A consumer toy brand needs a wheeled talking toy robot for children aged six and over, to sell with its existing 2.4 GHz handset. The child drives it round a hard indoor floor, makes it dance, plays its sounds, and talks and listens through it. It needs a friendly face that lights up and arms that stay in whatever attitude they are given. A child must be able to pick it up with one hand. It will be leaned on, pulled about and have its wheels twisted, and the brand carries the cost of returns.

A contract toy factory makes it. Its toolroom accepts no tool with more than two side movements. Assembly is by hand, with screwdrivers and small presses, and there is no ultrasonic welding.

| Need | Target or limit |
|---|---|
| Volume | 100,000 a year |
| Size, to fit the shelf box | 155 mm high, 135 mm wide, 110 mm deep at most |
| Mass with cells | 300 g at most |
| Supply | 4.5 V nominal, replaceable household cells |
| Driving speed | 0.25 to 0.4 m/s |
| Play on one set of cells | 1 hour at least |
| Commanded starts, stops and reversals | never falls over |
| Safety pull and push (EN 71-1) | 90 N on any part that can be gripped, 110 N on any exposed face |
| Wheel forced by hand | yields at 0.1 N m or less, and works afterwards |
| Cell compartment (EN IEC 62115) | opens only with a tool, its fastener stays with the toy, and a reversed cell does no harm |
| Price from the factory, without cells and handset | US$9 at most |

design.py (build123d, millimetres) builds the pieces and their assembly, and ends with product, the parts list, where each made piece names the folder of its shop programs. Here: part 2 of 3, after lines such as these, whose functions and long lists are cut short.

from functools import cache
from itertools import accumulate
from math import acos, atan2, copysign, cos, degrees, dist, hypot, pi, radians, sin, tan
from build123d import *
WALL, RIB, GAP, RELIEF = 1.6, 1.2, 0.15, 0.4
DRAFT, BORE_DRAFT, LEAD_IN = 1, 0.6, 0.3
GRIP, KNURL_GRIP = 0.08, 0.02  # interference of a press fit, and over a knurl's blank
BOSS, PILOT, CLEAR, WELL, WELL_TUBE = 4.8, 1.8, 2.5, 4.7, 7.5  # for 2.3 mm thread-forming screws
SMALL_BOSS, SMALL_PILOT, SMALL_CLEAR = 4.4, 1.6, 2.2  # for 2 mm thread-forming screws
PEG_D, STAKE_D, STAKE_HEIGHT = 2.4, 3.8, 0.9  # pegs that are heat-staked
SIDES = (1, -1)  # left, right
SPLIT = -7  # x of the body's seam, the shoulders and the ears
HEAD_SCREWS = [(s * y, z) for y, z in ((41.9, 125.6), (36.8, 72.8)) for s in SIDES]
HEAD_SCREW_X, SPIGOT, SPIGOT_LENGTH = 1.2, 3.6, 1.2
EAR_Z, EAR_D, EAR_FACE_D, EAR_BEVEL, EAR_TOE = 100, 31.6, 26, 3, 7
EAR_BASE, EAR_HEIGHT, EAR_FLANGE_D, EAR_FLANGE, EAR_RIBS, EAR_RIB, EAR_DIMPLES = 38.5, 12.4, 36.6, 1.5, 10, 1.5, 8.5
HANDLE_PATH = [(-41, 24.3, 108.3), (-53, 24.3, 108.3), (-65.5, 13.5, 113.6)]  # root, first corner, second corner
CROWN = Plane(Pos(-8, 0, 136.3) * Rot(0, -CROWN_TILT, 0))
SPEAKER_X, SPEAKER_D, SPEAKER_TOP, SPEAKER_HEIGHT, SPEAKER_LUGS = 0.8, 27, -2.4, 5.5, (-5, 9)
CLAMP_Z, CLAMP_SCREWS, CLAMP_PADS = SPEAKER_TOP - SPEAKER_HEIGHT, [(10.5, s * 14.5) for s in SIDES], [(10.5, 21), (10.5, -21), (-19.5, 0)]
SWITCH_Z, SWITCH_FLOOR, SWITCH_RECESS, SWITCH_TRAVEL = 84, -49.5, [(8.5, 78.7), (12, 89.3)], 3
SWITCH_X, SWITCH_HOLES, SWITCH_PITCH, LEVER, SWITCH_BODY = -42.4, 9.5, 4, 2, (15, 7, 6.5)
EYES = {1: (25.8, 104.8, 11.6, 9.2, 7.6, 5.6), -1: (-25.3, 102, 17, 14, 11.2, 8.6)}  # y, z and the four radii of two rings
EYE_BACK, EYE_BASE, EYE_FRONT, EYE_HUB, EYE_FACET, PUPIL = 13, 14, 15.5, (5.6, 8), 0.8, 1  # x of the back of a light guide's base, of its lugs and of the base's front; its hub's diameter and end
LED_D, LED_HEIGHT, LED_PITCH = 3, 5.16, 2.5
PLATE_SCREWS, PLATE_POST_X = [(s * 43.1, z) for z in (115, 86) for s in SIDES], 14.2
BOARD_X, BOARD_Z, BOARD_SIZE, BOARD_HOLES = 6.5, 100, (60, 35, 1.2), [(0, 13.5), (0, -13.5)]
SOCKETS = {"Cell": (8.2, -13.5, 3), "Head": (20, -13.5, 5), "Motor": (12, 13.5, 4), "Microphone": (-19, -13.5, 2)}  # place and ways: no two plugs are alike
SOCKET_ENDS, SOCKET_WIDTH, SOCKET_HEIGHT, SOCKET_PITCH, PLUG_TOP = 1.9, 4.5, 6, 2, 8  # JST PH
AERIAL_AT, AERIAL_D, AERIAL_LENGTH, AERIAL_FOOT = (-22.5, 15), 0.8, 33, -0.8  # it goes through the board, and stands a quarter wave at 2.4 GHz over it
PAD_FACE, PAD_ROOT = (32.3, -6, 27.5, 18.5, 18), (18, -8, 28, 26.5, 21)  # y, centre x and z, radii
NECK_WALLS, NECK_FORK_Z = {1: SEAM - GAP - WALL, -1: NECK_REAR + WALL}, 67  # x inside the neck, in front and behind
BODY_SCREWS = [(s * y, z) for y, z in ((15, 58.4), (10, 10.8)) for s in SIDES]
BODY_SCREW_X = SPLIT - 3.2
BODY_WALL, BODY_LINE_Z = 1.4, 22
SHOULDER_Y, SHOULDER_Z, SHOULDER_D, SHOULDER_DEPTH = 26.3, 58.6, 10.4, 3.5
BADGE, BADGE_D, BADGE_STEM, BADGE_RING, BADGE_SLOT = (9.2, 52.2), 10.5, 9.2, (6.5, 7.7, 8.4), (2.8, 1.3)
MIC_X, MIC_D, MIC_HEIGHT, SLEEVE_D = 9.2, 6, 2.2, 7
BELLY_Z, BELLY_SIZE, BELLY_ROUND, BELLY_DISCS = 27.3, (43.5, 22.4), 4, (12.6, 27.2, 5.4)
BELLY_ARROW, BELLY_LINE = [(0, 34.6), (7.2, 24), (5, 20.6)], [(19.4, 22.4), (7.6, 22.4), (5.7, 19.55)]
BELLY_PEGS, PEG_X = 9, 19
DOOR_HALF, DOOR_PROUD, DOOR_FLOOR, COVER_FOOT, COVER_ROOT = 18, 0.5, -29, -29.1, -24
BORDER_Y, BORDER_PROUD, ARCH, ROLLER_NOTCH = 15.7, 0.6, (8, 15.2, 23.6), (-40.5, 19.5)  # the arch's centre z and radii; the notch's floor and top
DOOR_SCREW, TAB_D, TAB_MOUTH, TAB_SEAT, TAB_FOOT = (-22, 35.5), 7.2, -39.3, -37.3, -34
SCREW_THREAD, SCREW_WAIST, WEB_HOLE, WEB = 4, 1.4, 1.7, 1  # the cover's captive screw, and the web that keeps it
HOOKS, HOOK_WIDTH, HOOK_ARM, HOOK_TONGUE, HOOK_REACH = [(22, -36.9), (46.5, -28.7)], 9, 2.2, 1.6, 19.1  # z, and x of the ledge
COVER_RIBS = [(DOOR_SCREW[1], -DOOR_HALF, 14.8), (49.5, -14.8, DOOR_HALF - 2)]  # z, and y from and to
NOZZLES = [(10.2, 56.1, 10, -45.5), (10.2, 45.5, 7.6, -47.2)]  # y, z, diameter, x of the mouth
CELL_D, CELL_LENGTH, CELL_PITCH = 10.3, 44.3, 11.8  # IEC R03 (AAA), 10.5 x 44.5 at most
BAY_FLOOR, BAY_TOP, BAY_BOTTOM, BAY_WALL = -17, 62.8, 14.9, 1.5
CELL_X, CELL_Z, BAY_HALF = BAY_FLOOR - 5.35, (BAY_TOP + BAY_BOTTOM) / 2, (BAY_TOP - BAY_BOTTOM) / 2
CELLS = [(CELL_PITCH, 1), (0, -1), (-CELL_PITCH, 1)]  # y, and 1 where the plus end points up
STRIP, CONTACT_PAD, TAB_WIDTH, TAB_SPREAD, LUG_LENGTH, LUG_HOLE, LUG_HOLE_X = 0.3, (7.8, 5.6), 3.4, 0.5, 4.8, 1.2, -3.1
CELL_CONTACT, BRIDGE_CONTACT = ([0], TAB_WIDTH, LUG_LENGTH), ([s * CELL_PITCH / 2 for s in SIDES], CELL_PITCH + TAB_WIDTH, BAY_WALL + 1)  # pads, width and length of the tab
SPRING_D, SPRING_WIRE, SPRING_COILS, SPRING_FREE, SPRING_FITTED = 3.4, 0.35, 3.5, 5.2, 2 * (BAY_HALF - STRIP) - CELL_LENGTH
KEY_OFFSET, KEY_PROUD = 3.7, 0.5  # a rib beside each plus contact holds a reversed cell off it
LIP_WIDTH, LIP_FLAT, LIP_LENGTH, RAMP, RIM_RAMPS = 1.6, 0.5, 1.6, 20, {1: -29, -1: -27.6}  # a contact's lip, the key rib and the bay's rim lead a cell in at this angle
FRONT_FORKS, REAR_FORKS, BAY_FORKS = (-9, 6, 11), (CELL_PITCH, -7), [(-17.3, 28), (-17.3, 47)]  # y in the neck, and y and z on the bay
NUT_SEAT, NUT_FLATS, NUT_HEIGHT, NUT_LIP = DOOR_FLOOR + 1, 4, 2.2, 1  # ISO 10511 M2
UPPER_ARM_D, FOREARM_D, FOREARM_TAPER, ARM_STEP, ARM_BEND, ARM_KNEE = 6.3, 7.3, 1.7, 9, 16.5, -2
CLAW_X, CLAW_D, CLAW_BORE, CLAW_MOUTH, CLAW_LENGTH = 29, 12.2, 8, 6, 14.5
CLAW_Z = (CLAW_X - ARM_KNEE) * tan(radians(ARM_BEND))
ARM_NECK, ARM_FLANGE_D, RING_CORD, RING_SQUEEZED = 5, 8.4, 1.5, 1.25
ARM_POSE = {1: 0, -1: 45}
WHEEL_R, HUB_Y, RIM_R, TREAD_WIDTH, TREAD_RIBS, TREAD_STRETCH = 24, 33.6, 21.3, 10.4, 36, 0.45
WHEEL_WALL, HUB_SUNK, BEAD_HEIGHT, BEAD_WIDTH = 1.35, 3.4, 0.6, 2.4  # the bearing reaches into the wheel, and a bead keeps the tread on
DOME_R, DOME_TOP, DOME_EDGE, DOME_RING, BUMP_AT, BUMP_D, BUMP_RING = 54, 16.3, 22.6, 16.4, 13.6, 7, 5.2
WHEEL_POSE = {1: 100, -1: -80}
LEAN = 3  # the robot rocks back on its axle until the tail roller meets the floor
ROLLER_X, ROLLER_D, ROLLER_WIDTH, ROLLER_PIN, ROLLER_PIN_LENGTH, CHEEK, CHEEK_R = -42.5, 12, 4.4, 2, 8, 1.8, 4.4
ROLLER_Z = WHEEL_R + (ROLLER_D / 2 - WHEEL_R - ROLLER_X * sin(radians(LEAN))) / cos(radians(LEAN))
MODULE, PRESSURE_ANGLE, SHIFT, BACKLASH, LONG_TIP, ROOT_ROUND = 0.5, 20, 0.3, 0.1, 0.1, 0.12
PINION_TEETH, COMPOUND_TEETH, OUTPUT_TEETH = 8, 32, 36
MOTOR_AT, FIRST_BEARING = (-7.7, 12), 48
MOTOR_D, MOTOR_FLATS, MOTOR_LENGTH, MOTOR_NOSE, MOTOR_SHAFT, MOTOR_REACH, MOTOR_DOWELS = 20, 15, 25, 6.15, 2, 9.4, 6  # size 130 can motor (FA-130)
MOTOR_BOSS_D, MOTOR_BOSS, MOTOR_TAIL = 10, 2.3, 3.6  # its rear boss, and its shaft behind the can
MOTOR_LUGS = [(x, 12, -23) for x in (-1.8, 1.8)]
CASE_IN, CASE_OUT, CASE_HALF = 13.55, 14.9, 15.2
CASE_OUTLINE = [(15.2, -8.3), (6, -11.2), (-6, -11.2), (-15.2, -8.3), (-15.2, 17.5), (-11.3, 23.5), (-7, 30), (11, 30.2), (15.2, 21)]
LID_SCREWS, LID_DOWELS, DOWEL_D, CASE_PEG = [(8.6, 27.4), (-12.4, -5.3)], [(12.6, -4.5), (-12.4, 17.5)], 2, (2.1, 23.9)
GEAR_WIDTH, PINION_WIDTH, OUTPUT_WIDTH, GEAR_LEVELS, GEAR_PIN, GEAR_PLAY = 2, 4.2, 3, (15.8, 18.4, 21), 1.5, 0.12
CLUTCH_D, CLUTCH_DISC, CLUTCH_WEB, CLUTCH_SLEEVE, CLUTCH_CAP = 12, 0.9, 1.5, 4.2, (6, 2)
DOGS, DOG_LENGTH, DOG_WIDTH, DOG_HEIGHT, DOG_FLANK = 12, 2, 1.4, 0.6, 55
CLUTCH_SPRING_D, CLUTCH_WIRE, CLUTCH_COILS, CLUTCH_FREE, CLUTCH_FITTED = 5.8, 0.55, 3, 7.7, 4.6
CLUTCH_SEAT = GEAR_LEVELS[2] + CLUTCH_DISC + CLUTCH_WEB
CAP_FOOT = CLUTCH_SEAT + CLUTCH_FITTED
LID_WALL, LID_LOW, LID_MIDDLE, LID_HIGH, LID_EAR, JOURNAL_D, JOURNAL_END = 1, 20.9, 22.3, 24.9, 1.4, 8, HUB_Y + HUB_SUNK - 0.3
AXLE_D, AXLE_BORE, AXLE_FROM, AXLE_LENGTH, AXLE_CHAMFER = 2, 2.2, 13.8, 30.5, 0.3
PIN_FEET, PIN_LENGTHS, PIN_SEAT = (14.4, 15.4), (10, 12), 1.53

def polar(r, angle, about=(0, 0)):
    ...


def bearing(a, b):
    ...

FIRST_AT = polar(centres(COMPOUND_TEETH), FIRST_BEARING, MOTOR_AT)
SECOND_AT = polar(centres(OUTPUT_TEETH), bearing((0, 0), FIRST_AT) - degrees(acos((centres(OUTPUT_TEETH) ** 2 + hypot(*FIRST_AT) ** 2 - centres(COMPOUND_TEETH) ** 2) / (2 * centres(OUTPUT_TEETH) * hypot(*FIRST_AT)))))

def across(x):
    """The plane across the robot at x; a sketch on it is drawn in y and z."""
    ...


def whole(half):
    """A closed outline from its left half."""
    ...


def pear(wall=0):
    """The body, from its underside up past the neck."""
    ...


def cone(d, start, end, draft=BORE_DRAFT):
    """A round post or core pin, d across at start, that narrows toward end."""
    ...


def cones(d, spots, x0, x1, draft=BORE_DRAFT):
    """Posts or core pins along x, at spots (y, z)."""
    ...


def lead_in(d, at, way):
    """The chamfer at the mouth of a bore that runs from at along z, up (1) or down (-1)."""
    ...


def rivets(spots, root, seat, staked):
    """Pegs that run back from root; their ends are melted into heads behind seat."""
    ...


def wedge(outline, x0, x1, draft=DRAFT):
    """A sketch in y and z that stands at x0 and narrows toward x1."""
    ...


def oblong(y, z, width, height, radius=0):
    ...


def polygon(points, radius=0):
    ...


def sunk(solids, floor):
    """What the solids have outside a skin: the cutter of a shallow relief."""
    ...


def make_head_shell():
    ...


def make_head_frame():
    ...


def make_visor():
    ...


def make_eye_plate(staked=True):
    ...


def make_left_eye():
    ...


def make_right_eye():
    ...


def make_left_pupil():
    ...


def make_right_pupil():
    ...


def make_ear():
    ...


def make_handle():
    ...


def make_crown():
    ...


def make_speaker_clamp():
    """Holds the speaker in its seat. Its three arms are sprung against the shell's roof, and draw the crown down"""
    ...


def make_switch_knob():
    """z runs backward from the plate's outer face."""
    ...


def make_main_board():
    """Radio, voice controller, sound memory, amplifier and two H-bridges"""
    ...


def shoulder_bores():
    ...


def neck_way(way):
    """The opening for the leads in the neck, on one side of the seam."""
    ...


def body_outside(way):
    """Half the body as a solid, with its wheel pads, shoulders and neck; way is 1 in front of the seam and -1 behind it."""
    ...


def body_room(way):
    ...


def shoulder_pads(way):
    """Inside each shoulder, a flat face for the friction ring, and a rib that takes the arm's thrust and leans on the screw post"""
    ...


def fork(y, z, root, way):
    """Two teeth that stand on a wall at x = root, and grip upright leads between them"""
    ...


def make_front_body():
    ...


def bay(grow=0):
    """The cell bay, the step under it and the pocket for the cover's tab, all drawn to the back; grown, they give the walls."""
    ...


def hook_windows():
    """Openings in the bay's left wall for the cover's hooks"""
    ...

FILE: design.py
def end_wall(y, end, width, profile):
    """A strip along the bay's top (1) or bottom (-1) wall; the profile's points are x and the height over that wall."""
    with BuildPart() as strip:
        with BuildSketch(Plane.XZ.offset(-y)):
            add(polygon([(x, CELL_Z + end * (BAY_HALF - height)) for x, height in profile[::-end]]))
        extrude(amount=width / 2, both=True)
    return strip.part


def cell_ramps():
    """Grooves for the contacts' lips, and the rim's slope at each plus end"""
    slope, pad_end = tan(radians(RAMP)), BAY_FLOOR - CONTACT_PAD[0]
    grooves = [end_wall(y, end, LIP_WIDTH + 0.4, [(pad_end, 1), (-36, 1), (-36, -0.7), (pad_end - 2, -0.6), (pad_end, 0)]) for y, _ in CELLS for end in SIDES]
    return grooves + [end_wall(y, end, 7, [(RIM_RAMPS[end], 0), (RIM_RAMPS[end] - 4, 0), (RIM_RAMPS[end] - 4, -4 * slope)]) for y, end in CELLS]


def body_wells():
    return cones(WELL, BODY_SCREWS, BODY_SCREW_X, -32, -BORE_DRAFT)


CONTACTS = {"Cell contact": [(CELL_PITCH, 1), (-CELL_PITCH, -1)], "Bridge contact": [(-CELL_PITCH / 2, 1), (CELL_PITCH / 2, -1)]}  # y, and 1 at the top of the bay


def make_rear_body(staked=True):
    trap_end = NUT_SEAT + NUT_HEIGHT + NUT_LIP + (0 if staked else 0.4)
    with BuildPart() as room:
        add(body_room(-1))
        add(shoulder_pads(-1), mode=Mode.SUBTRACT)
        add(bay(BAY_WALL), mode=Mode.SUBTRACT)
        add(cones(WELL_TUBE - 0.3, BODY_SCREWS, SPLIT + 2, DOOR_FLOOR, -BORE_DRAFT), mode=Mode.SUBTRACT)
        add(cones(TAB_D, [DOOR_SCREW], trap_end, DOOR_FLOOR, -DRAFT), mode=Mode.SUBTRACT)  # the nut's trap, whose rim is melted over it
    with BuildPart() as shell:
        add(body_outside(-1))
        add(sunk([line for s in SIDES for line in wedge(oblong(s * 21.5, BODY_LINE_Z, 11, 0.8), -29.5, -45, 0)], pear(RELIEF)), mode=Mode.SUBTRACT)
        add(room.part, mode=Mode.SUBTRACT)
        add(bay(), mode=Mode.SUBTRACT)
        add(cones(BOSS + 0.4, [DOOR_SCREW], DOOR_FLOOR, TAB_FOOT, DRAFT))
        add(hook_windows() + cell_ramps(), mode=Mode.SUBTRACT)
        for s in SIDES:  # ribs between the cells, and tongues that close the axle notches
            add(wedge(oblong(s * CELL_PITCH / 2, CELL_Z, RIB, 32), BAY_FLOOR, BAY_FLOOR - 6))
            add(wedge(oblong(s * (PAD_FACE[0] - WALL / 2), WHEEL_R, WALL - 0.2, JOURNAL_D - 0.1), SPLIT, -JOURNAL_D / 2))
        for y, end in CELLS:  # the ribs beside the plus contacts
            key_y, crest = y + KEY_OFFSET * (1 if y > 0 else -1), STRIP + KEY_PROUD
            with BuildPart():
                add(wedge(oblong(key_y, CELL_Z + end * BAY_HALF, RIB, 2 * crest), BAY_FLOOR, DOOR_FLOOR, BORE_DRAFT))
                add(end_wall(key_y, end, 2, [(BAY_FLOOR, 1), (CELL_X - 2, 1), (CELL_X - 2 - 1.4 / tan(radians(RAMP)), -0.4), (BAY_FLOOR, -0.4)]), mode=Mode.INTERSECT)
        with BuildPart():  # the seat under the cover's top edge
            add(wedge(oblong(CELL_PITCH / 2, BAY_TOP - 1.2, RIB, 3.6), BAY_FLOOR, -32, BORE_DRAFT))
            add(pear(WALL - DOOR_PROUD + 0.1), mode=Mode.INTERSECT)
        add([*neck_way(-1), *shoulder_bores(), *body_wells()], mode=Mode.SUBTRACT)
        add([tooth for y in REAR_FORKS for tooth in fork(y, NECK_FORK_Z, NECK_WALLS[-1], 1)] + [tooth for at in BAY_FORKS for tooth in fork(*at, BAY_FLOOR + BAY_WALL, 1)])
        add(cones(CLEAR, BODY_SCREWS, BODY_SCREW_X - 1, SPLIT, 0) + cones(SMALL_CLEAR, [DOOR_SCREW], TAB_FOOT, trap_end, 0), mode=Mode.SUBTRACT)
        add(cones(SPIGOT + 0.2, BODY_SCREWS, SPLIT + 1, SPLIT - SPIGOT_LENGTH - 0.2, 3), mode=Mode.SUBTRACT)
        with BuildSketch(across(NUT_SEAT)):
            with Locations(DOOR_SCREW):
                RegularPolygon((NUT_FLATS + GAP) / 2, 6, major_radius=False, rotation=30)
        extrude(amount=NUT_HEIGHT if staked else trap_end - NUT_SEAT, taper=0 if staked else -BORE_DRAFT, mode=Mode.SUBTRACT)
        with BuildSketch(across(BAY_FLOOR)):  # slots for the contacts' tabs
            for name, span in (("Cell contact", 0), ("Bridge contact", CELL_PITCH)):
                with Locations([(y, CELL_Z + end * (BAY_HALF - 0.2)) for y, end in CONTACTS[name]]):
                    Rectangle(span + TAB_WIDTH + GAP, 0.4)
        extrude(amount=BAY_WALL + 0.2, mode=Mode.SUBTRACT)
    return shell.part


@cache
def cover_block():
    """The back cover's outline, drawn to the back."""
    with BuildPart() as block:
        add(wedge(oblong(0, BAY_TOP / 2, 2 * (DOOR_HALF - 0.4), BAY_TOP - 0.3, 1), COVER_ROOT, -55, BORE_DRAFT))
        add(wedge(oblong(0, BAY_BOTTOM - 9.5, 50, 20), COVER_FOOT, -20, 0), mode=Mode.SUBTRACT)
    return block.part


def cover_edge(x):
    """y of the cover's drafted left edge."""
    return DOOR_HALF - 0.4 + (x - COVER_ROOT) * tan(radians(BORE_DRAFT))


def cover_tab():
    """The lug for the screw, on the cover's right edge."""
    y, z = DOOR_SCREW
    return cones(TAB_D, [DOOR_SCREW], TAB_FOOT, TAB_MOUTH, DRAFT) + wedge(oblong(y + 3.2, z, 4.4, TAB_D - 1.2), TAB_FOOT, TAB_MOUTH)


def hooks():
    """Two stiff hooks on the cover's left edge. With its screw undone, the cover is swung out at its lug and slid off their ledges"""
    with BuildPart() as arms:
        for z, ledge in HOOKS:
            root, face = -46, ledge + 0.1
            tip, inner = face + HOOK_TONGUE, cover_edge(face) - HOOK_ARM
            with BuildPart():
                add(wedge(oblong(DOOR_HALF, z, 8, HOOK_WIDTH + 0.3), root, tip + 1, BORE_DRAFT))
                with BuildSketch():
                    Polygon((root, cover_edge(root)), (root, inner - 0.4), (tip - 1, inner), (tip, inner + 1), (tip, HOOK_REACH), (face + 0.3, HOOK_REACH), (face, HOOK_REACH - 0.2), (face, cover_edge(face)), align=None)
                extrude(amount=BAY_TOP, dir=(0, 0, 1), mode=Mode.INTERSECT)
        z, ledge = HOOKS[0]
        add(wedge(oblong(DOOR_HALF - 7, z, 10, RIB), ledge, -50, -BORE_DRAFT))  # the lower one's brace
    return arms.part


def nozzle_cores():
    return [core for y, z, d, mouth in NOZZLES for core in cones(d - 2 * WALL, [(y, z), (-y, z)], mouth + 2.6, -29, -DRAFT)]


def roller_notch(grow=0):
    """The blind notch over the roller; grown, it gives its hood inside the cover."""
    floor, top = ROLLER_NOTCH
    return wedge(oblong(0, top - 3, ROLLER_WIDTH + 0.3 + 2 * grow, 6 + 2 * grow), floor + grow, -50, -BORE_DRAFT)


def roller_slot():
    return wedge(oblong(0, ROLLER_Z + 0.5, ROLLER_WIDTH + 0.4, ROLLER_D + 2), ROLLER_X + ROLLER_D / 2 + 0.7, ROLLER_X - ROLLER_D, -BORE_DRAFT) + roller_notch()


def make_back_cover():
    with BuildPart() as inside:
        add(pear(WALL - DOOR_PROUD))
        for z, right, left in COVER_RIBS:  # ribs that keep the cells in, and brace the lug and the upper hook
            add(wedge(oblong((right + left) / 2, z, left - right, RIB - 0.2), CELL_X - CELL_D / 2 - 0.3, -50, -BORE_DRAFT), mode=Mode.SUBTRACT)
        add([hooks(), *roller_notch(RIB)], mode=Mode.SUBTRACT)
    with BuildPart() as cover:
        add([cover_block(), hooks()])
        add(pear(-DOOR_PROUD - BORDER_PROUD), mode=Mode.INTERSECT)
        add(sunk(wedge(oblong(0, BAY_TOP / 2, 2 * BORDER_Y - 0.3, 80), COVER_ROOT + 1, -55, -BORE_DRAFT), pear(-DOOR_PROUD)), mode=Mode.SUBTRACT)  # the field between the raised borders
        with BuildSketch() as lines:
            with Locations((0, ARCH[0])):
                Ellipse(*ARCH[1:])
                Ellipse(ARCH[1] - 0.8, ARCH[2] - 0.8, mode=Mode.SUBTRACT)
            with Locations([(s * (BORDER_Y - 2), BODY_LINE_Z) for s in SIDES]):
                Rectangle(3.6, 0.8)
            with Locations((0, 32)):
                Rectangle(40, 38, mode=Mode.INTERSECT)
        add(sunk(wedge(lines.sketch, -30, -50, 0), pear(RELIEF - DOOR_PROUD)), mode=Mode.SUBTRACT)
        for y, z, d, mouth in NOZZLES:
            with BuildPart() as nozzles:
                spots = [(y, z), (-y, z)]
                add(cones(d, spots, mouth + 1.6, -29, -BORE_DRAFT))
                fillet(nozzles.edges().filter_by(GeomType.CIRCLE).group_by(Axis.X)[0], 0.5)
                add(cones(d - 1.6, spots, mouth + 1.6, mouth, 3))
                add(cones(d - 3.6, spots, mouth, mouth + 0.5, 20), mode=Mode.SUBTRACT)
        with BuildPart():  # the roller's fork
            with BuildSketch(Plane.XZ):
                with Locations((ROLLER_X, ROLLER_Z)):
                    Circle(CHEEK_R)
                Polygon((ROLLER_X, ROLLER_Z - CHEEK_R), (COVER_ROOT, ROLLER_Z - CHEEK_R - 0.3), (COVER_ROOT, ROLLER_Z + 11), (ROLLER_X - 2.4, ROLLER_Z + 10.5), (ROLLER_X - CHEEK_R, ROLLER_Z), align=None)
            extrude(amount=10, both=True)
            add(wedge(oblong(0, ROLLER_Z, ROLLER_WIDTH + 0.7 + 2 * CHEEK, 30), COVER_FOOT, -50, BORE_DRAFT), mode=Mode.INTERSECT)
        add(inside.part, mode=Mode.SUBTRACT)
        add(cover_tab())
        add(nozzle_cores() + roller_slot(), mode=Mode.SUBTRACT)
        add(cones(4.4, [DOOR_SCREW], TAB_SEAT, TAB_MOUTH - 3, -DRAFT) + cones(SMALL_CLEAR + 0.2, [DOOR_SCREW], TAB_FOOT, TAB_SEAT + WEB), mode=Mode.SUBTRACT)
        add(cones(WEB_HOLE, [DOOR_SCREW], TAB_FOOT, TAB_SEAT, 0), mode=Mode.SUBTRACT)  # the screw's thread is turned through this web once, and can't fall back
        add(cone(ROLLER_PIN - GRIP / 2, (ROLLER_X, -6, ROLLER_Z), (ROLLER_X, 6, ROLLER_Z), 0), mode=Mode.SUBTRACT)
    return cover.part


def belly_block():
    return wedge(oblong(0, BELLY_Z, *BELLY_SIZE, BELLY_ROUND), 10, 28)


def make_belly_plate(staked=True):
    pegs, (disc_y, disc_z, disc_d) = [(s * BELLY_PEGS, BELLY_Z) for s in SIDES], BELLY_DISCS
    with BuildSketch() as lines:
        add(oblong(0, BELLY_Z, BELLY_SIZE[0] - 3.6, BELLY_SIZE[1] - 3.6, BELLY_ROUND - 1.5))
        add(oblong(0, BELLY_Z, BELLY_SIZE[0] - 5, BELLY_SIZE[1] - 5, BELLY_ROUND - 2.2), mode=Mode.SUBTRACT)
        with BuildLine():
            Polyline(whole(BELLY_LINE))
            offset(amount=0.35, kind=Kind.INTERSECTION)
        make_face()
    with BuildSketch() as shapes:
        add(polygon(whole(BELLY_ARROW)[::-1], 0.6))
        with Locations((disc_y, disc_z), (-disc_y, disc_z)):
            Circle(disc_d / 2)
    with BuildPart() as plate:
        add(belly_block())
        add(pear(-WALL), mode=Mode.INTERSECT)
        add(sunk(wedge(lines.sketch, 12, 28, 0), pear(RELIEF - WALL)), mode=Mode.SUBTRACT)
        with BuildPart():
            add(wedge(shapes.sketch, 18, 28, 0))
            add(pear(-WALL - 0.5), mode=Mode.INTERSECT)
        with BuildPart(mode=Mode.SUBTRACT):  # it lies on the body, with two pegs through it
            add(pear())
            add(cones(PEG_D, pegs, PEG_X + 1, 26, 0), mode=Mode.SUBTRACT)
        add(rivets(pegs, PEG_X + 1, PEG_X, staked))
    return plate.part


def make_badge():
    with BuildPart() as sound_room:
        add(cones(5, [BADGE], MIC_X, 25, DRAFT))
        add(pear(WALL - DOOR_PROUD), mode=Mode.INTERSECT)
    with BuildPart() as badge:
        add(cones(BADGE_D, [BADGE], 10, 25, 0))
        add(pear(RELIEF), mode=Mode.SUBTRACT)
        add(cones(BADGE_STEM, [BADGE], 25, MIC_X))
        add(pear(-DOOR_PROUD), mode=Mode.INTERSECT)
        add([sound_room.part, *cones(SLEEVE_D - GRIP, [BADGE], MIC_X, MIC_X + MIC_HEIGHT + 0.6, 0)], mode=Mode.SUBTRACT)
        add(wedge(oblong(*BADGE, *BADGE_SLOT, 0.4), 12, 25, 0), mode=Mode.SUBTRACT)
    return badge.part


def make_arm():
    """x runs outward along the shoulder's axis from the socket's face; the claw's bore lies along z. The friction ring presses the flange on the body's thrust rib."""
    knee, way = Vector(ARM_KNEE, 0, 0), Vector(cos(radians(ARM_BEND)), 0, sin(radians(ARM_BEND)))
    groove, lean = -SHOULDER_DEPTH - RING_SQUEEZED, CLAW_LENGTH / 2 * tan(radians(DRAFT))
    claw_plane = Plane((CLAW_X, 0, CLAW_Z))
    with BuildPart() as arm:
        add(cone(UPPER_ARM_D, knee, knee + way * ARM_STEP, 0))
        add(cone(FOREARM_D, knee + way * (ARM_STEP + 0.2), knee + way * (CLAW_X - ARM_KNEE - 2), FOREARM_TAPER))
        add(Solid.make_cone(UPPER_ARM_D / 2, FOREARM_D / 2, 0.2, Plane(knee + way * ARM_STEP, z_dir=way)))
        split(bisect_by=across(GAP))
        add([cone(ARM_NECK, (1, 0, 0), (groove, 0, 0), 0), cone(ARM_FLANGE_D, (groove, 0, 0), (groove - WALL, 0, 0), 0)])
        with BuildPart() as claw:
            with BuildSketch(Plane(claw_plane.origin, (1, 0, 0), (0, -1, 0))) as section:
                Polygon((0, -CLAW_LENGTH / 2), (CLAW_D / 2 - lean, -CLAW_LENGTH / 2), (CLAW_D / 2, 0), (CLAW_D / 2 - lean, CLAW_LENGTH / 2), (0, CLAW_LENGTH / 2), align=None)
                fillet(section.vertices().group_by(Axis.X)[1], 1)
            revolve(axis=Axis(claw_plane.origin, (0, 0, 1)))
        for s in SIDES:
            add(cone(CLAW_BORE, claw_plane.origin, claw_plane.origin + Vector(0, 0, s * CLAW_LENGTH), -DRAFT), mode=Mode.SUBTRACT)
            with BuildSketch(claw_plane):
                Rectangle(10, CLAW_MOUTH, align=(Align.MIN, Align.CENTER))
            extrude(amount=s * CLAW_LENGTH, taper=-DRAFT, mode=Mode.SUBTRACT)
    return arm.part


def contact(pads, tab_width, tab_length, staked):
    """x runs out of the bay from its floor, z from the end wall toward the cell. The tab's edges are spread behind the floor"""
    with BuildPart() as strip:
        with BuildSketch():
            with Locations([(0, y) for y in pads]):
                Rectangle(*CONTACT_PAD, align=(Align.MIN, Align.CENTER))
            Rectangle(tab_length, tab_width, align=(Align.MAX, Align.CENTER))
            if staked:
                Polygon((-BAY_WALL, -tab_width / 2 - TAB_SPREAD), (-BAY_WALL, tab_width / 2 + TAB_SPREAD), (-BAY_WALL - 0.8, tab_width / 2), (-BAY_WALL - 0.8, -tab_width / 2), align=None)
            if len(pads) == 1:
                with Locations((LUG_HOLE_X, 0)):
                    Circle(LUG_HOLE / 2, mode=Mode.SUBTRACT)
        extrude(amount=STRIP)
        knee, (run, drop), (skew, rise) = CONTACT_PAD[0] + LIP_FLAT, polar(LIP_LENGTH, -RAMP), polar(STRIP, 90 - RAMP)
        with BuildSketch([Plane.XZ.offset(-y) for y in pads]):  # the lip that leads the cell's pip up on to the pad
            Polygon((knee - 1, 0), (knee, 0), (knee + run, drop), (knee + run + skew, drop + rise), (knee + skew / 2, STRIP), (knee - 1, STRIP), align=None)
        extrude(amount=LIP_WIDTH / 2, both=True)
    return strip.part


def make_cell_contact(staked=True):
    return contact(*CELL_CONTACT, staked)


def make_bridge_contact(staked=True):
    return contact(*BRIDGE_CONTACT, staked)


def coil(d, wire, length):
    with BuildPart() as spring:
        with BuildSketch():
            Circle(d / 2)
            Circle(d / 2 - wire, mode=Mode.SUBTRACT)
        extrude(amount=length)
    return spring.part


def make_cell_spring():
    """Presses with 2.2 N on the shortest cell and 3.7 N on the longest"""
    return coil(SPRING_D, SPRING_WIRE, SPRING_FITTED)


# Wheels

def dome(depth=0):
    return Solid.make_sphere(DOME_R - depth, Plane((0, 0, DOME_TOP - DOME_R)), angle1=0)


def bead(r):
    """The ring on the rim, and its groove in the tread"""
    with BuildPart() as ring:
        with BuildSketch(Plane.XZ):
            with Locations((r - 0.3, TREAD_WIDTH / 2)):
                Trapezoid(BEAD_WIDTH, BEAD_HEIGHT + 0.3, 55, rotation=-90, align=(Align.CENTER, Align.MIN))
        revolve(axis=Axis.Z)
    return ring.part


def make_wheel():
    """z runs outward from the rim's inner edge."""
    seat = AXLE_FROM + AXLE_LENGTH - HUB_Y
    with BuildPart() as room:
        add(cone(2 * (RIM_R - WHEEL_WALL), (0, 0, 0), (0, 0, DOME_TOP), DRAFT))
        add(dome(WHEEL_WALL), mode=Mode.INTERSECT)
        add(cone(5.4, (0, 0, HUB_SUNK), (0, 0, DOME_TOP), -DRAFT), mode=Mode.SUBTRACT)
        with BuildSketch(Plane.XY.offset(8)):
            with PolarLocations(RIM_R / 2 + 1, 6, 30):
                Rectangle(RIM_R - 1.5, 0.9)
        extrude(amount=DOME_TOP - 8, taper=-BORE_DRAFT, mode=Mode.SUBTRACT)
    with BuildSketch() as line:
        Circle(DOME_RING + 0.3)
        with Locations((BUMP_AT, 0)):
            Circle(BUMP_RING - 0.3, mode=Mode.SUBTRACT)
        with BuildSketch(mode=Mode.SUBTRACT):
            Circle(DOME_RING - 0.3)
            with Locations((BUMP_AT, 0)):
                Circle(BUMP_RING + 0.3, mode=Mode.SUBTRACT)
    with BuildPart() as wheel:
        add(cone(2 * DOME_EDGE, (0, 0, TREAD_WIDTH), (0, 0, DOME_TOP + 1), 5))
        add(dome(), mode=Mode.INTERSECT)
        add(sunk([Solid.extrude(face, (0, 0, 20)) for face in line.faces()], dome(RELIEF)), mode=Mode.SUBTRACT)
        with BuildPart():
            with Locations((BUMP_AT - 0.7, 0, DOME_TOP - 4.3)):
                Sphere(BUMP_D * 0.63)
            split(bisect_by=Plane.XY.offset(TREAD_WIDTH + 1))
        add([cone(2 * RIM_R, (0, 0, TREAD_WIDTH), (0, 0, 0), DRAFT), bead(RIM_R - 0.1)])
        add(room.part, mode=Mode.SUBTRACT)
        add([cone(AXLE_D - KNURL_GRIP, (0, 0, 0), (0, 0, seat), 0), cone(1.2, (0, 0, seat), (0, 0, DOME_TOP - 2), DRAFT)], mode=Mode.SUBTRACT)
        add(lead_in(AXLE_D, (0, 0, HUB_SUNK), 1), mode=Mode.SUBTRACT)
    return wheel.part

def make_tread():
    """Moulded 2% under the rim's size, and stretched on."""
    lean = TREAD_WIDTH * tan(radians(DRAFT))
    with BuildPart() as tread:
        with BuildSketch(Plane.XZ) as section:
            Polygon((RIM_R - lean - TREAD_STRETCH, 0), (WHEEL_R - 0.3, 0), (WHEEL_R, TREAD_WIDTH / 2), (WHEEL_R - 0.3, TREAD_WIDTH), (RIM_R - TREAD_STRETCH, TREAD_WIDTH), align=None)
            inner, outer = section.vertices().group_by(Axis.X)[2].sort_by(Axis.Y)
            fillet(inner, 1.8)
            fillet(outer, 1)
        revolve(axis=Axis.Z)
        add(bead(RIM_R - 0.1 - TREAD_STRETCH), mode=Mode.SUBTRACT)
        with BuildSketch():
            with PolarLocations(WHEEL_R, TREAD_RIBS):
                Trapezoid(2.2, 1.8, 65, rotation=90)
        extrude(amount=TREAD_WIDTH, mode=Mode.SUBTRACT)
    return tread.part


def make_tail_roller():
    with BuildPart() as roller:
        Cylinder(ROLLER_D / 2, ROLLER_WIDTH)
        fillet(roller.edges().filter_by(GeomType.CIRCLE), 1.2)
        for s in SIDES:  # cored on both faces
            with BuildSketch(Plane.XY.offset(s * 0.8)):
                Circle(ROLLER_D / 2 - 1.8)
                Circle(ROLLER_PIN / 2 + 1.4, mode=Mode.SUBTRACT)
            extrude(amount=s * 2, mode=Mode.SUBTRACT)
        Hole(ROLLER_PIN / 2 + 0.1)
    return roller.part


def make_roller_pin():
    """Knurled at the end that goes in last, which bites into the fork's left cheek"""
    return make_pin(ROLLER_PIN, ROLLER_PIN_LENGTH)


# Gearbox

def tip_radius(teeth):
    """The wheels' tips are long, so that the contact ratio stays over 1.1 with every bore pushed apart."""
    return MODULE * (teeth / 2 + 1 + SHIFT - 0.1) if teeth == PINION_TEETH else MODULE * (teeth / 2 + 1 - SHIFT) + LONG_TIP


def gear_outline(teeth):
    """Involute teeth with round roots, the first on +x; pinions are shifted out and slightly undercut, wheels are shifted in."""
    small, pressure = teeth == PINION_TEETH, radians(PRESSURE_ANGLE)
    shift, pitch = SHIFT if small else -SHIFT, MODULE * teeth / 2
    base, tip, root = pitch * cos(pressure), tip_radius(teeth), pitch - MODULE * (1.3 - shift)
    thickness = MODULE * (pi / 2 + 2 * shift * tan(pressure)) - BACKLASH / 2

    def half_angle(r):
        roll = acos(min(base / r, 1))
        return degrees(thickness / (2 * pitch) + tan(pressure) - pressure - tan(roll) + roll)

    foot, step = root + ROOT_ROUND, 360 / teeth
    radii = (base, (base + tip) / 2, tip) if small else (foot, (max(base, foot) + tip) / 2 - 0.1, tip)
    neck = half_angle(foot) - small
    with BuildSketch() as outline:
        with BuildLine():
            for middle in (k * step for k in range(teeth)):
                up, down = ([polar(r, middle + s * half_angle(r)) for r in radii] for s in (-1, 1))
                ThreePointArc(*up)
                Line(up[-1], down[-1])
                ThreePointArc(*down[::-1])
                ThreePointArc(polar(foot, middle + neck), polar(root, middle + step / 2), polar(foot, middle + step - neck))
                if small:
                    Line(polar(foot, middle - neck), up[0])
                    Line(down[0], polar(foot, middle + neck))
        make_face()
    return outline.sketch


def make_pinion():
    with BuildPart() as pinion:
        extrude(gear_outline(PINION_TEETH), GEAR_WIDTH + 0.5)
        Hole((MOTOR_SHAFT - GRIP / 2) / 2)
    return pinion.part


def make_compound_gear():
    with BuildPart() as gear:
        extrude(gear_outline(COMPOUND_TEETH), GEAR_WIDTH)
        with BuildSketch(Plane.XY.offset(GEAR_WIDTH)):
            Circle(tip_radius(COMPOUND_TEETH) - 2.4)
            Circle(tip_radius(PINION_TEETH) + 0.3, mode=Mode.SUBTRACT)
        extrude(amount=-0.7, mode=Mode.SUBTRACT)
        extrude(gear_outline(PINION_TEETH), GEAR_WIDTH + PINION_WIDTH)
        Hole((GEAR_PIN + GEAR_PLAY) / 2)
        add(lead_in(GEAR_PIN + GEAR_PLAY, (0, 0, 0), 1), mode=Mode.SUBTRACT)
    return gear.part


def dogs(play=0):
    """The clutch's face teeth; with play, they give the grooves under the output gear's web."""
    with BuildPart() as dog:
        with BuildSketch(across(CLUTCH_D / 2 - DOG_LENGTH - play)):
            with Locations((0, CLUTCH_DISC)):
                Trapezoid(DOG_WIDTH + play / 2, DOG_HEIGHT + play / 4, DOG_FLANK, align=(Align.CENTER, Align.MIN))
        extrude(amount=DOG_LENGTH - 0.1 + 2 * play)
    return [Rot(0, 0, k * 360 / DOGS) * dog.part for k in range(DOGS)]


def make_output_gear():
    """Runs free on the clutch's hub, and drives it through the grooves under its web."""
    with BuildPart() as gear:
        extrude(gear_outline(OUTPUT_TEETH), OUTPUT_WIDTH)
        add(up(CLUTCH_D + 0.8, [(0, 0)], 0, CLUTCH_DISC) + up(CLUTCH_D + 0.8, [(0, 0)], OUTPUT_WIDTH, CLUTCH_DISC + CLUTCH_WEB), mode=Mode.SUBTRACT)
        add(dogs(0.1), mode=Mode.SUBTRACT)
        Hole((CLUTCH_SLEEVE + GEAR_PLAY) / 2)
        add(lead_in(CLUTCH_SLEEVE + GEAR_PLAY, (0, 0, CLUTCH_DISC), 1), mode=Mode.SUBTRACT)
    return gear.part


def make_clutch_hub():
    """Fast on the axle. When a wheel is forced, the output gear rides over its teeth at about 0.08 N m, twice what the motor gives."""
    foot, top = GEAR_LEVELS[0] - GEAR_LEVELS[2], CAP_FOOT - GEAR_LEVELS[2]
    with BuildPart() as hub:
        add([cone(CLUTCH_D, (0, 0, 0), (0, 0, CLUTCH_DISC)), *dogs()])
        add([cone(CLUTCH_SLEEVE, (0, 0, CLUTCH_DISC), (0, 0, top)), cone(CLUTCH_SLEEVE, (0, 0, 0), (0, 0, foot))])
        Hole((AXLE_D - KNURL_GRIP) / 2)
        add(lead_in(AXLE_D, (0, 0, top), -1), mode=Mode.SUBTRACT)
    return hub.part


def make_clutch_cap():
    """The spring's seat on the axle; it takes the axle's outward thrust against the lid."""
    d, height = CLUTCH_CAP
    with BuildPart() as cap:
        add(cone(d, (0, 0, 0), (0, 0, height), DRAFT))
        Hole((AXLE_D - KNURL_GRIP) / 2)
        add(lead_in(AXLE_D, (0, 0, height), -1), mode=Mode.SUBTRACT)
    return cap.part


def make_clutch_spring():
    """Presses with 6.5 N, and with 7.8 N on the teeth's crests."""
    return coil(CLUTCH_SPRING_D, CLUTCH_WIRE, CLUTCH_FITTED)


def make_half_axle():
    """Hardened, and knurled to 2.15 under the clutch and in the wheel's hub."""
    with BuildPart() as axle:
        Cylinder(AXLE_D / 2, AXLE_LENGTH, align=(Align.CENTER, Align.CENTER, Align.MIN))
        chamfer(axle.edges().filter_by(GeomType.CIRCLE), AXLE_CHAMFER)
    return axle.part


def up(d, spots, z0, z1, draft=BORE_DRAFT):
    """Posts or core pins along z, at spots (x, y)."""
    return [cone(d, (*spot, z0), (*spot, z1), draft) for spot in spots]


def make_gear_case():
    """One of two like halves: its motor's face and its gears stand on the bulkhead, and its long post takes the screw of the other side."""
    motors, (top_screw, low_screw) = [MOTOR_AT, (-MOTOR_AT[0], MOTOR_AT[1])], LID_SCREWS
    post, socket = [(-low_screw[0], low_screw[1])], [(-CASE_PEG[0], CASE_PEG[1])]
    with BuildPart() as case:
        add(up(MOTOR_D + 2.9, motors, CASE_IN, 0))
        add(up(SMALL_BOSS, [CASE_PEG, *socket], CASE_IN, 0))
        add(up(MOTOR_D + 0.2, motors, CASE_IN, -1, -BORE_DRAFT), mode=Mode.SUBTRACT)
        with BuildSketch(Plane.XY.offset(CASE_IN)):
            with Locations((0, MOTOR_AT[1])):
                Rectangle(2 * CASE_HALF - 1.6, 40)
            with Locations((CASE_PEG[0] + 2.4, MOTOR_AT[1])):  # room for the other motor's lugs
                Rectangle(20, 30, align=Align.MIN, mode=Mode.SUBTRACT)
        extrude(amount=-CASE_IN, taper=BORE_DRAFT, mode=Mode.INTERSECT)
        with BuildSketch(Plane.XY.offset(CASE_IN)):
            add(polygon(CASE_OUTLINE[::-1], 2))
        extrude(amount=CASE_OUT - CASE_IN)
        add(up(SMALL_BOSS + 0.5, post, CASE_IN, -CASE_IN) + up(SMALL_BOSS, [top_screw], CASE_IN, CASE_IN - 3) + up(2.2, [CASE_PEG], 0, -3, 0))
        add(up(3.4, [(0, 0)], CASE_IN, 0))  # backs the axle's end while the wheels are pressed on
        add(up(1.5, [(MOTOR_AT[0], MOTOR_AT[1] + s * MOTOR_DOWELS) for s in SIDES], CASE_IN, CASE_IN - 1.4, 3))
        add(up(3.8, [SECOND_AT], CASE_OUT, GEAR_LEVELS[1] - GAP) + up(DOWEL_D, LID_DOWELS, CASE_OUT, CASE_OUT + LID_EAR + 0.4, 0))
        add(up(2 * (tip_radius(COMPOUND_TEETH) + 0.3), [FIRST_AT], CASE_OUT, GEAR_LEVELS[1], -BORE_DRAFT), mode=Mode.SUBTRACT)  # clear of the first gear's teeth
        add(up(4.4, [(0, 0), FIRST_AT], CASE_OUT, GEAR_LEVELS[0] - GAP))
        add(up(MOTOR_NOSE + 0.1, [MOTOR_AT], CASE_IN, 20, 0) + up(AXLE_D + GEAR_PLAY, [(0, 0)], AXLE_FROM - GAP, 20, 0) + up(SMALL_CLEAR, [low_screw], CASE_IN, 20, 0), mode=Mode.SUBTRACT)
        add(up(MOTOR_BOSS_D + 0.4, motors[1:], CASE_IN, CASE_IN + 0.5, 0) + up(MOTOR_SHAFT + 1, motors[1:], CASE_IN, 20, 0), mode=Mode.SUBTRACT)  # room for the other motor's boss and shaft
        for at, foot in zip((FIRST_AT, SECOND_AT), PIN_FEET):
            add(up(PIN_SEAT, [at], foot, 20, 0), mode=Mode.SUBTRACT)
        add(up(SMALL_PILOT, [top_screw], CASE_OUT, 10, 0) + up(SMALL_PILOT, post, -CASE_IN, 6 - CASE_IN) + up(2.2 - GRIP, socket, 0, 3.5, 0), mode=Mode.SUBTRACT)
        add([lead_in(AXLE_D + GEAR_PLAY, (0, 0, GEAR_LEVELS[0] - GAP), -1), lead_in(PIN_SEAT, (*FIRST_AT, GEAR_LEVELS[0] - GAP), -1), lead_in(PIN_SEAT, (*SECOND_AT, GEAR_LEVELS[1] - GAP), -1),
             lead_in(MOTOR_NOSE + 0.1, (*MOTOR_AT, CASE_IN), 1), lead_in(2.2, (*socket[0], 0), 1)], mode=Mode.SUBTRACT)
    return case.part


def gear_rooms(grow=0):
    """Room for the gears under the lid; grown, it gives the lid's outside."""
    rooms = [(FIRST_AT, COMPOUND_TEETH, LID_LOW), (SECOND_AT, COMPOUND_TEETH, LID_LOW), (MOTOR_AT, PINION_TEETH, LID_LOW),
             (FIRST_AT, PINION_TEETH, LID_MIDDLE), ((0, 0), OUTPUT_TEETH, LID_HIGH), (SECOND_AT, PINION_TEETH, LID_HIGH)]
    return [cone(2 * (tip_radius(teeth) + 0.5 + grow), (*at, CASE_OUT), (*at, top + grow)) for at, teeth, top in rooms]


def make_gear_lid():
    tops = [foot + length + 0.2 for foot, length in zip(PIN_FEET, PIN_LENGTHS)]
    shaft_end = CASE_IN + MOTOR_REACH + 2 * GAP
    with BuildPart() as lid:
        add(gear_rooms(LID_WALL))
        with BuildSketch(Plane.XY.offset(CASE_OUT)):
            for at, toward in zip(LID_SCREWS + LID_DOWELS, (FIRST_AT, (0, 0), (0, 0), MOTOR_AT)):
                SlotCenterPoint(polar(2, bearing(at, toward), at), at, 4.8)
        extrude(amount=LID_EAR)
        add(up(JOURNAL_D + 0.1, [(0, 0)], LID_HIGH, JOURNAL_END))
        add(up(JOURNAL_D + 1.6, [(0, 0)], LID_HIGH, PAD_FACE[0] - WALL - 2 * GAP))  # its shoulder centres the gearbox between the body's walls
        for at, top in zip((FIRST_AT, SECOND_AT), tops):
            add(up(3.8, [at], LID_LOW, top + 1))
        add(up(MOTOR_SHAFT + 0.8 + 2 * LID_WALL, [MOTOR_AT], LID_LOW, shaft_end + LID_WALL))
        add(gear_rooms() + up(MOTOR_SHAFT + 0.8, [MOTOR_AT], LID_LOW - 1, shaft_end), mode=Mode.SUBTRACT)
        for at, top in zip((FIRST_AT, SECOND_AT), tops):
            add(up(PIN_SEAT, [at], LID_LOW - 1, top, 0), mode=Mode.SUBTRACT)
        add(up(AXLE_BORE, [(0, 0)], JOURNAL_END - 3, JOURNAL_END, 0) + up(4.4, [(0, 0)], LID_HIGH, JOURNAL_END - 3, 1.5), mode=Mode.SUBTRACT)
        add(up(CLUTCH_CAP[0] + 0.7, [(0, 0)], LID_HIGH, CAP_FOOT + CLUTCH_CAP[1] + GAP), mode=Mode.SUBTRACT)
        add(up(SMALL_CLEAR, LID_SCREWS, CASE_OUT, CASE_OUT + LID_EAR, 0) + up(DOWEL_D - GRIP, LID_DOWELS, CASE_OUT, CASE_OUT + LID_EAR, 0), mode=Mode.SUBTRACT)
        add([lead_in(AXLE_BORE, (0, 0, JOURNAL_END - 3), 1), lead_in(PIN_SEAT, (*FIRST_AT, LID_MIDDLE), 1), lead_in(PIN_SEAT, (*SECOND_AT, LID_HIGH), 1),
             *[lead_in(DOWEL_D, (*at, CASE_OUT), 1) for at in LID_DOWELS]], mode=Mode.SUBTRACT)
    return lid.part


# Bought parts

def make_screw(d, length, pointed=True):
    """A pan head screw with a cross recess: thread-forming if pointed, else a captive machine screw, waisted above its thread."""
    head, height, tip = (0.95 * d, 0.83 * d, (0.1 * d, 0.8 * d)) if pointed else (d, 0.8 * d, (0.38 * d, 0.12 * d))
    with BuildPart() as screw:
        with BuildSketch(Plane.XZ) as section:
            Polygon((0, -length), (tip[0], -length), (d / 2, tip[1] - length), (d / 2, 0), (head, 0), (head, height), (0, height), align=None)
            fillet(section.vertices().group_by(Axis.Y)[-1].sort_by(Axis.X)[-1], 0.4 * d)
        revolve(axis=Axis.Z)
        if not pointed:
            with BuildSketch():
                Circle(d)
                Circle(SCREW_WAIST / 2, mode=Mode.SUBTRACT)
            extrude(amount=SCREW_THREAD - length, mode=Mode.SUBTRACT)
        with BuildSketch(Plane.XY.offset(height)):
            Rectangle(d, d / 4)
            Rectangle(d / 4, d)
        extrude(amount=-0.5 * d, mode=Mode.SUBTRACT)
    return screw.part


def make_nut():
    with BuildPart() as nut:
        with BuildSketch():
            RegularPolygon(NUT_FLATS / 2, 6, major_radius=False, rotation=30)
        extrude(amount=1.6)
        add(cone(3.8, (0, 0, 1.6), (0, 0, NUT_HEIGHT), 26))
        Hole(1)
    return nut.part


def make_pin(d, length):
    with BuildPart() as pin:
        Cylinder(d / 2, length, align=(Align.CENTER, Align.CENTER, Align.MIN))
        chamfer(pin.edges().filter_by(GeomType.CIRCLE), d / 10)
    return pin.part


def make_friction_ring():
    with BuildPart() as ring:
        Torus((ARM_NECK + RING_CORD) / 2, RING_CORD / 2)
    return ring.part


def make_cell():
    with BuildPart() as cell:
        Cylinder(CELL_D / 2, CELL_LENGTH - 1.2, align=(Align.CENTER, Align.CENTER, Align.MIN))
        chamfer(cell.edges().filter_by(GeomType.CIRCLE), 0.4)
        Cylinder(3.7 / 2, CELL_LENGTH, align=(Align.CENTER, Align.CENTER, Align.MIN))
    return cell.part


def make_motor_can():
    with BuildPart() as can:
        with BuildSketch():
            Circle(MOTOR_D / 2)
            Rectangle(MOTOR_FLATS, MOTOR_D + 1, mode=Mode.INTERSECT)
        extrude(amount=-MOTOR_LENGTH)
        add(up(MOTOR_NOSE, [(0, 0)], 0, 1.6, 0) + up(MOTOR_BOSS_D, [(0, 0)], -MOTOR_LENGTH, -MOTOR_LENGTH - MOTOR_BOSS, 0))
        with Locations(MOTOR_LUGS):
            Box(1.5, 3, 0.3, align=(Align.CENTER, Align.MAX, Align.CENTER))
        add(up(MOTOR_SHAFT + 0.06, [(0, 0)], 2, -MOTOR_LENGTH - MOTOR_BOSS, 0) + up(1.7, [(0, s * MOTOR_DOWELS) for s in SIDES], 0, -2, 0), mode=Mode.SUBTRACT)
    return can.part


def make_motor_rotor():
    with BuildPart() as rotor:
        add(up(MOTOR_SHAFT, [(0, 0)], -MOTOR_LENGTH - MOTOR_TAIL, MOTOR_REACH, 0))
        chamfer(rotor.edges().sort_by(Axis.Z)[-1], 0.2)
    return rotor.part


def make_speaker():
    r = SPEAKER_D / 2
    with BuildPart() as speaker:
        with BuildSketch(Plane.XZ):
            Polygon((0, -0.5), (4, -1.6), (r - 1.5, -0.4), (r - 1.5, 0), (r, 0), (r, -2), (r - 1.5, -2), (6.5, -3), (6.5, -SPEAKER_HEIGHT), (0, -SPEAKER_HEIGHT), align=None)
        revolve(axis=Axis.Z)
        with Locations([(SPEAKER_LUGS[0], s * SPEAKER_LUGS[1], -2.8) for s in SIDES]):
            Box(2, 2, 1.6)
    return speaker.part


def make_microphone():
    with BuildPart() as capsule:
        add(up(MIC_D, [(0, 0)], 0, MIC_HEIGHT, 0) + up(1.4, [(-1.2, 0), (1.2, 0)], 0, -0.4, 0))
    return capsule.part


def make_microphone_sleeve():
    with BuildPart() as sleeve:
        add(up(SLEEVE_D, [(0, 0)], 0, MIC_HEIGHT + 0.6, 0))
        add(up(MIC_D - GRIP, [(0, 0)], 0, MIC_HEIGHT, 0) + up(3, [(0, 0)], 0, 5, 0), mode=Mode.SUBTRACT)
    return sleeve.part


def make_led():
    with BuildPart() as led:
        add(up(LED_D, [(0, 0)], 0, LED_HEIGHT, 0))
        fillet(led.edges().sort_by(Axis.Z)[-1], 1.4)
        add(up(3.8, [(0, 0)], 0, 1, 0))
        with Locations([(s * LED_PITCH / 2, 0, -2) for s in SIDES]):
            Box(0.5, 0.5, 4)
    return led.part


def make_switch_case():
    """z runs backward from the mounting plate's face."""
    length, width, depth = SWITCH_BODY
    with BuildPart() as case:
        Box(2 * SWITCH_HOLES + 4, width, 0.5, align=(Align.CENTER, Align.CENTER, Align.MAX))
        Box(length - 1, width, depth, align=(Align.CENTER, Align.CENTER, Align.MAX))
        with Locations([(x, 0, -depth - 1.5) for x in (-SWITCH_PITCH, 0, SWITCH_PITCH)]):
            Box(0.4, 1.6, 3)
        Box(SWITCH_TRAVEL + LEVER + 0.1, LEVER + 0.1, 6, mode=Mode.SUBTRACT)
        with Locations((0, 0, -2)):
            Box(SWITCH_TRAVEL + 6.1, 4.1, 2.1, mode=Mode.SUBTRACT)
        with Locations([(s * SWITCH_HOLES, 0) for s in SIDES]):
            Hole(SMALL_CLEAR / 2)
    return case.part


def make_switch_lever():
    with BuildPart() as lever:
        with Locations((0, 0, -2)):
            Box(6, 4, 2)
            Box(LEVER, LEVER, 6, align=(Align.CENTER, Align.CENTER, Align.MIN))
    return lever.part


def make_aerial():
    with BuildPart() as aerial:
        add(up(AERIAL_D, [(0, 0)], 0, AERIAL_LENGTH, 0))
    return aerial.part


def make_socket(ways):
    length, width, height = ways * SOCKET_PITCH + SOCKET_ENDS, SOCKET_WIDTH, SOCKET_HEIGHT
    with BuildPart() as socket:
        Box(length, width, height, align=(Align.CENTER, Align.CENTER, Align.MIN))
        with BuildSketch(Plane.XY.offset(height)):
            Rectangle(length - 1, width - 1)
            Rectangle(length - 4.8, width, align=(Align.CENTER, Align.MIN))  # the keyway
        extrude(amount=1.7 - height, mode=Mode.SUBTRACT)
    return socket.part


def make_plug(ways):
    length, width = ways * SOCKET_PITCH + SOCKET_ENDS, SOCKET_WIDTH
    with BuildPart() as plug:
        with BuildSketch(Plane.XY.offset(1.7)):
            Rectangle(length - 1 + GRIP / 2, width - 1 + GRIP / 2)
            Rectangle(length - 4.9, width / 2, align=(Align.CENTER, Align.MIN))  # the key
        extrude(amount=PLUG_TOP - 1.7)
        with Locations((0, 0, PLUG_TOP)):
            Box(length, width, 1, align=(Align.CENTER, Align.CENTER, Align.MAX))
    return plug.part


# Places

POSE = Rot(0, 0, 90) * Pos(0, 0, WHEEL_R) * Rot(0, -LEAN, 0) * Pos(0, 0, -WHEEL_R)
FORWARD, BACKWARD = Plane.YZ.location, Plane((0, 0, 0), (0, -1, 0), (-1, 0, 0)).location  # z along +x, and along -x
GEARBOX = {s: Plane((0, 0, WHEEL_R), (-s, 0, 0), (0, s, 0)).location for s in SIDES}
SHOULDER = {s: Pos(SPLIT, s * SHOULDER_Y, SHOULDER_Z) * Rot(0, -ARM_POSE[s], 0) * Plane((0, 0, 0), (0, s, 0), (1, 0, 0)).location for s in SIDES}
EAR = {s: Plane((SPLIT, s * EAR_BASE, EAR_Z), (1, 0, 0), (0, s, 0)).location for s in SIDES}
BOARD = Pos(BOARD_X, 0, BOARD_Z) * BACKWARD
SOCKET = {name: BOARD * Pos(x, y, BOARD_SIZE[2]) for name, (x, y, ways) in SOCKETS.items()}
SPEAKER = CROWN.location * Pos(SPEAKER_X, 0, SPEAKER_TOP)
SWITCH = Pos(SWITCH_X, 0, SWITCH_Z) * BACKWARD
MICROPHONE = Pos(MIC_X, *BADGE) * FORWARD
LED = {s: Pos(BOARD_X, *EYES[s][:2]) * FORWARD * Rot(0, 0, 90) for s in SIDES}
MOTOR = {s: GEARBOX[s] * Pos(*MOTOR_AT, CASE_IN) for s in SIDES}
ROLLER = Pos(ROLLER_X, 0, ROLLER_Z) * Rot(-90, 0, 0)
CONTACT = {name: [Plane((BAY_FLOOR, y, CELL_Z + end * BAY_HALF), (-1, 0, 0), (0, 0, -end)).location for y, end in spots] for name, spots in CONTACTS.items()}
SPRINGS = [Plane((CELL_X, y, CELL_Z - end * (BAY_HALF - STRIP)), (1, 0, 0), (0, 0, end)).location for y, end in CELLS]


def meshed(at, teeth, other_at, other_teeth, other_angle):
    """The angle at which a gear's teeth stand in the gaps of another's."""
    line = bearing(other_at, at)
    return line + 180 + (line - other_angle) * other_teeth / teeth + 180 / teeth


SECOND_ANGLE = meshed(SECOND_AT, PINION_TEETH, (0, 0), OUTPUT_TEETH, 0)
FIRST_ANGLE = meshed(FIRST_AT, PINION_TEETH, SECOND_AT, COMPOUND_TEETH, SECOND_ANGLE)
PINION_ANGLE = meshed(MOTOR_AT, PINION_TEETH, FIRST_AT, COMPOUND_TEETH, FIRST_ANGLE)

if __name__ == "__main__":
    ear, arm, ring, wheel, tread, axle = make_ear(), make_arm(), make_friction_ring(), make_wheel(), make_tread(), make_half_axle()
    case, lid, can, rotor = make_gear_case(), make_gear_lid(), make_motor_can(), make_motor_rotor()
    pinion, compound, output = make_pinion(), make_compound_gear(), make_output_gear()
    clutch_hub, clutch_spring, clutch_cap = make_clutch_hub(), make_clutch_spring(), make_clutch_cap()
    short_pin, long_pin = (make_pin(GEAR_PIN, length) for length in PIN_LENGTHS)
    cell, cell_contact, bridge, spring, led, nut = make_cell(), make_cell_contact(), make_bridge_contact(), make_cell_spring(), make_led(), make_nut()
    head_screw, long_screw, small_screw, case_screw, cover_screw = make_screw(2.3, 12), make_screw(2.3, 8), make_screw(2, 6), make_screw(2, 8), make_screw(2, 12, False)
    assembly = Compound(children=[
        POSE * make_front_body(),  # Front body-1
        POSE * make_rear_body(),  # Rear body-1
        POSE * make_back_cover(),  # Back cover-1
        POSE * make_belly_plate(),  # Belly plate-1
        POSE * make_badge(),  # Badge-1
        POSE * make_head_shell(),  # Head shell-1
        POSE * make_head_frame(),  # Head frame-1
        POSE * make_visor(),  # Visor-1
        POSE * make_eye_plate(),  # Eye plate-1
        POSE * make_left_eye(),  # Left eye-1
        POSE * make_right_eye(),  # Right eye-1
        POSE * Pos(EYE_FRONT, *EYES[1][:2]) * FORWARD * make_left_pupil(),  # Left pupil-1
        POSE * Pos(EYE_FRONT, *EYES[-1][:2]) * FORWARD * make_right_pupil(),  # Right pupil-1
        POSE * make_crown(),  # Crown-1
        POSE * make_speaker_clamp(),  # Speaker clamp-1
        POSE * make_handle(),  # Handle-1
        *[POSE * EAR[s] * ear for s in SIDES],  # Ear
        POSE * Pos(SWITCH_FLOOR + WALL + GAP, -SWITCH_TRAVEL / 2, SWITCH_Z) * BACKWARD * make_switch_knob(),  # Switch knob-1
        *[POSE * SHOULDER[s] * arm for s in SIDES],  # Arm
        *[POSE * SHOULDER[s] * Pos(-SHOULDER_DEPTH - RING_SQUEEZED / 2, 0, 0) * FORWARD * ring for s in SIDES],  # Friction ring
        *[POSE * GEARBOX[s] * Pos(0, 0, HUB_Y) * Rot(0, 0, WHEEL_POSE[s]) * wheel for s in SIDES],  # Wheel
        *[POSE * GEARBOX[s] * Pos(0, 0, HUB_Y) * Rot(0, 0, s * LEAN + 180 / TREAD_RIBS) * tread for s in SIDES],  # Tread
        POSE * ROLLER * make_tail_roller(),  # Tail roller-1
        POSE * ROLLER * Pos(0, 0, -ROLLER_PIN_LENGTH / 2) * make_roller_pin(),  # Roller pin-1
        *[POSE * GEARBOX[s] * case for s in SIDES],  # Gear case
        *[POSE * GEARBOX[s] * lid for s in SIDES],  # Gear lid
        *[POSE * MOTOR[s] * can for s in SIDES],  # Motor can
        *[POSE * MOTOR[s] * rotor for s in SIDES],  # Motor rotor
        *[POSE * GEARBOX[s] * Pos(*MOTOR_AT, GEAR_LEVELS[0] - 0.25) * Rot(0, 0, PINION_ANGLE) * pinion for s in SIDES],  # Pinion
        *[POSE * GEARBOX[s] * Pos(*FIRST_AT, GEAR_LEVELS[0]) * Rot(0, 0, FIRST_ANGLE) * compound for s in SIDES],  # Compound gear
        *[POSE * GEARBOX[s] * Pos(*SECOND_AT, GEAR_LEVELS[1]) * Rot(0, 0, SECOND_ANGLE) * compound for s in SIDES],  # Compound gear
        *[POSE * GEARBOX[s] * Pos(0, 0, GEAR_LEVELS[2]) * output for s in SIDES],  # Output gear
        *[POSE * GEARBOX[s] * Pos(0, 0, GEAR_LEVELS[2]) * clutch_hub for s in SIDES],  # Clutch hub
        *[POSE * GEARBOX[s] * Pos(0, 0, CLUTCH_SEAT) * clutch_spring for s in SIDES],  # Clutch spring
        *[POSE * GEARBOX[s] * Pos(0, 0, CAP_FOOT) * clutch_cap for s in SIDES],  # Clutch cap
        *[POSE * GEARBOX[s] * Pos(0, 0, AXLE_FROM) * axle for s in SIDES],  # Half axle
        *[POSE * GEARBOX[s] * Pos(*FIRST_AT, PIN_FEET[0]) * short_pin for s in SIDES],  # Short gear pin
        *[POSE * GEARBOX[s] * Pos(*SECOND_AT, PIN_FEET[1]) * long_pin for s in SIDES],  # Long gear pin
        *[POSE * place * Pos(0, 0, SPRING_FITTED) * cell for place in SPRINGS],  # Cell
        *[POSE * place * spring for place in SPRINGS],  # Cell spring
        *[POSE * place * cell_contact for place in CONTACT["Cell contact"]],  # Cell contact
        *[POSE * place * bridge for place in CONTACT["Bridge contact"]],  # Bridge contact
        POSE * BOARD * make_main_board(),  # Main board-1
        POSE * SOCKET["Cell"] * make_socket(SOCKETS["Cell"][2]),  # Cell socket-1
        POSE * SOCKET["Cell"] * make_plug(SOCKETS["Cell"][2]),  # Cell plug-1
        POSE * SOCKET["Head"] * make_socket(SOCKETS["Head"][2]),  # Head socket-1
        POSE * SOCKET["Head"] * make_plug(SOCKETS["Head"][2]),  # Head plug-1
        POSE * SOCKET["Motor"] * make_socket(SOCKETS["Motor"][2]),  # Motor socket-1
        POSE * SOCKET["Motor"] * make_plug(SOCKETS["Motor"][2]),  # Motor plug-1
        POSE * SOCKET["Microphone"] * make_socket(SOCKETS["Microphone"][2]),  # Microphone socket-1
        POSE * SOCKET["Microphone"] * make_plug(SOCKETS["Microphone"][2]),  # Microphone plug-1
        POSE * BOARD * Pos(*AERIAL_AT, AERIAL_FOOT) * make_aerial(),  # Aerial-1
        POSE * SPEAKER * make_speaker(),  # Speaker-1
        POSE * MICROPHONE * make_microphone(),  # Microphone-1
        POSE * MICROPHONE * make_microphone_sleeve(),  # Microphone sleeve-1
        *[POSE * LED[s] * led for s in SIDES],  # Eye LED
        POSE * SWITCH * make_switch_case(),  # Switch case-1
        POSE * SWITCH * Pos(SWITCH_TRAVEL / 2, 0, 0) * make_switch_lever(),  # Switch lever-1
        *[POSE * Pos(HEAD_SCREW_X, *at) * BACKWARD * head_screw for at in HEAD_SCREWS],  # Head screw
        *[POSE * Pos(BODY_SCREW_X, *at) * BACKWARD * long_screw for at in BODY_SCREWS],  # Body screw
        *[POSE * Pos(HANDLE_PATH[0][0] + WALL, s * HANDLE_PATH[0][1], HANDLE_PATH[0][2]) * FORWARD * long_screw for s in SIDES],  # Handle screw
        *[POSE * CROWN.location * Pos(*at, CLAMP_Z - WALL) * Rot(180, 0, 0) * long_screw for at in CLAMP_SCREWS],  # Clamp screw
        *[POSE * BOARD * Pos(*at, BOARD_SIZE[2]) * long_screw for at in BOARD_HOLES],  # Board screw
        *[POSE * Pos(PLATE_POST_X - 1.5, *at) * BACKWARD * small_screw for at in PLATE_SCREWS],  # Plate screw
        *[POSE * Pos(SWITCH_X + 0.5, s * SWITCH_HOLES, SWITCH_Z) * FORWARD * small_screw for s in SIDES],  # Switch screw
        *[POSE * GEARBOX[s] * Pos(*LID_SCREWS[0], CASE_OUT + LID_EAR) * small_screw for s in SIDES],  # Lid screw
        *[POSE * GEARBOX[s] * Pos(*LID_SCREWS[1], CASE_OUT + LID_EAR) * case_screw for s in SIDES],  # Case screw
        POSE * Pos(TAB_SEAT, *DOOR_SCREW) * BACKWARD * cover_screw,  # Cover screw-1
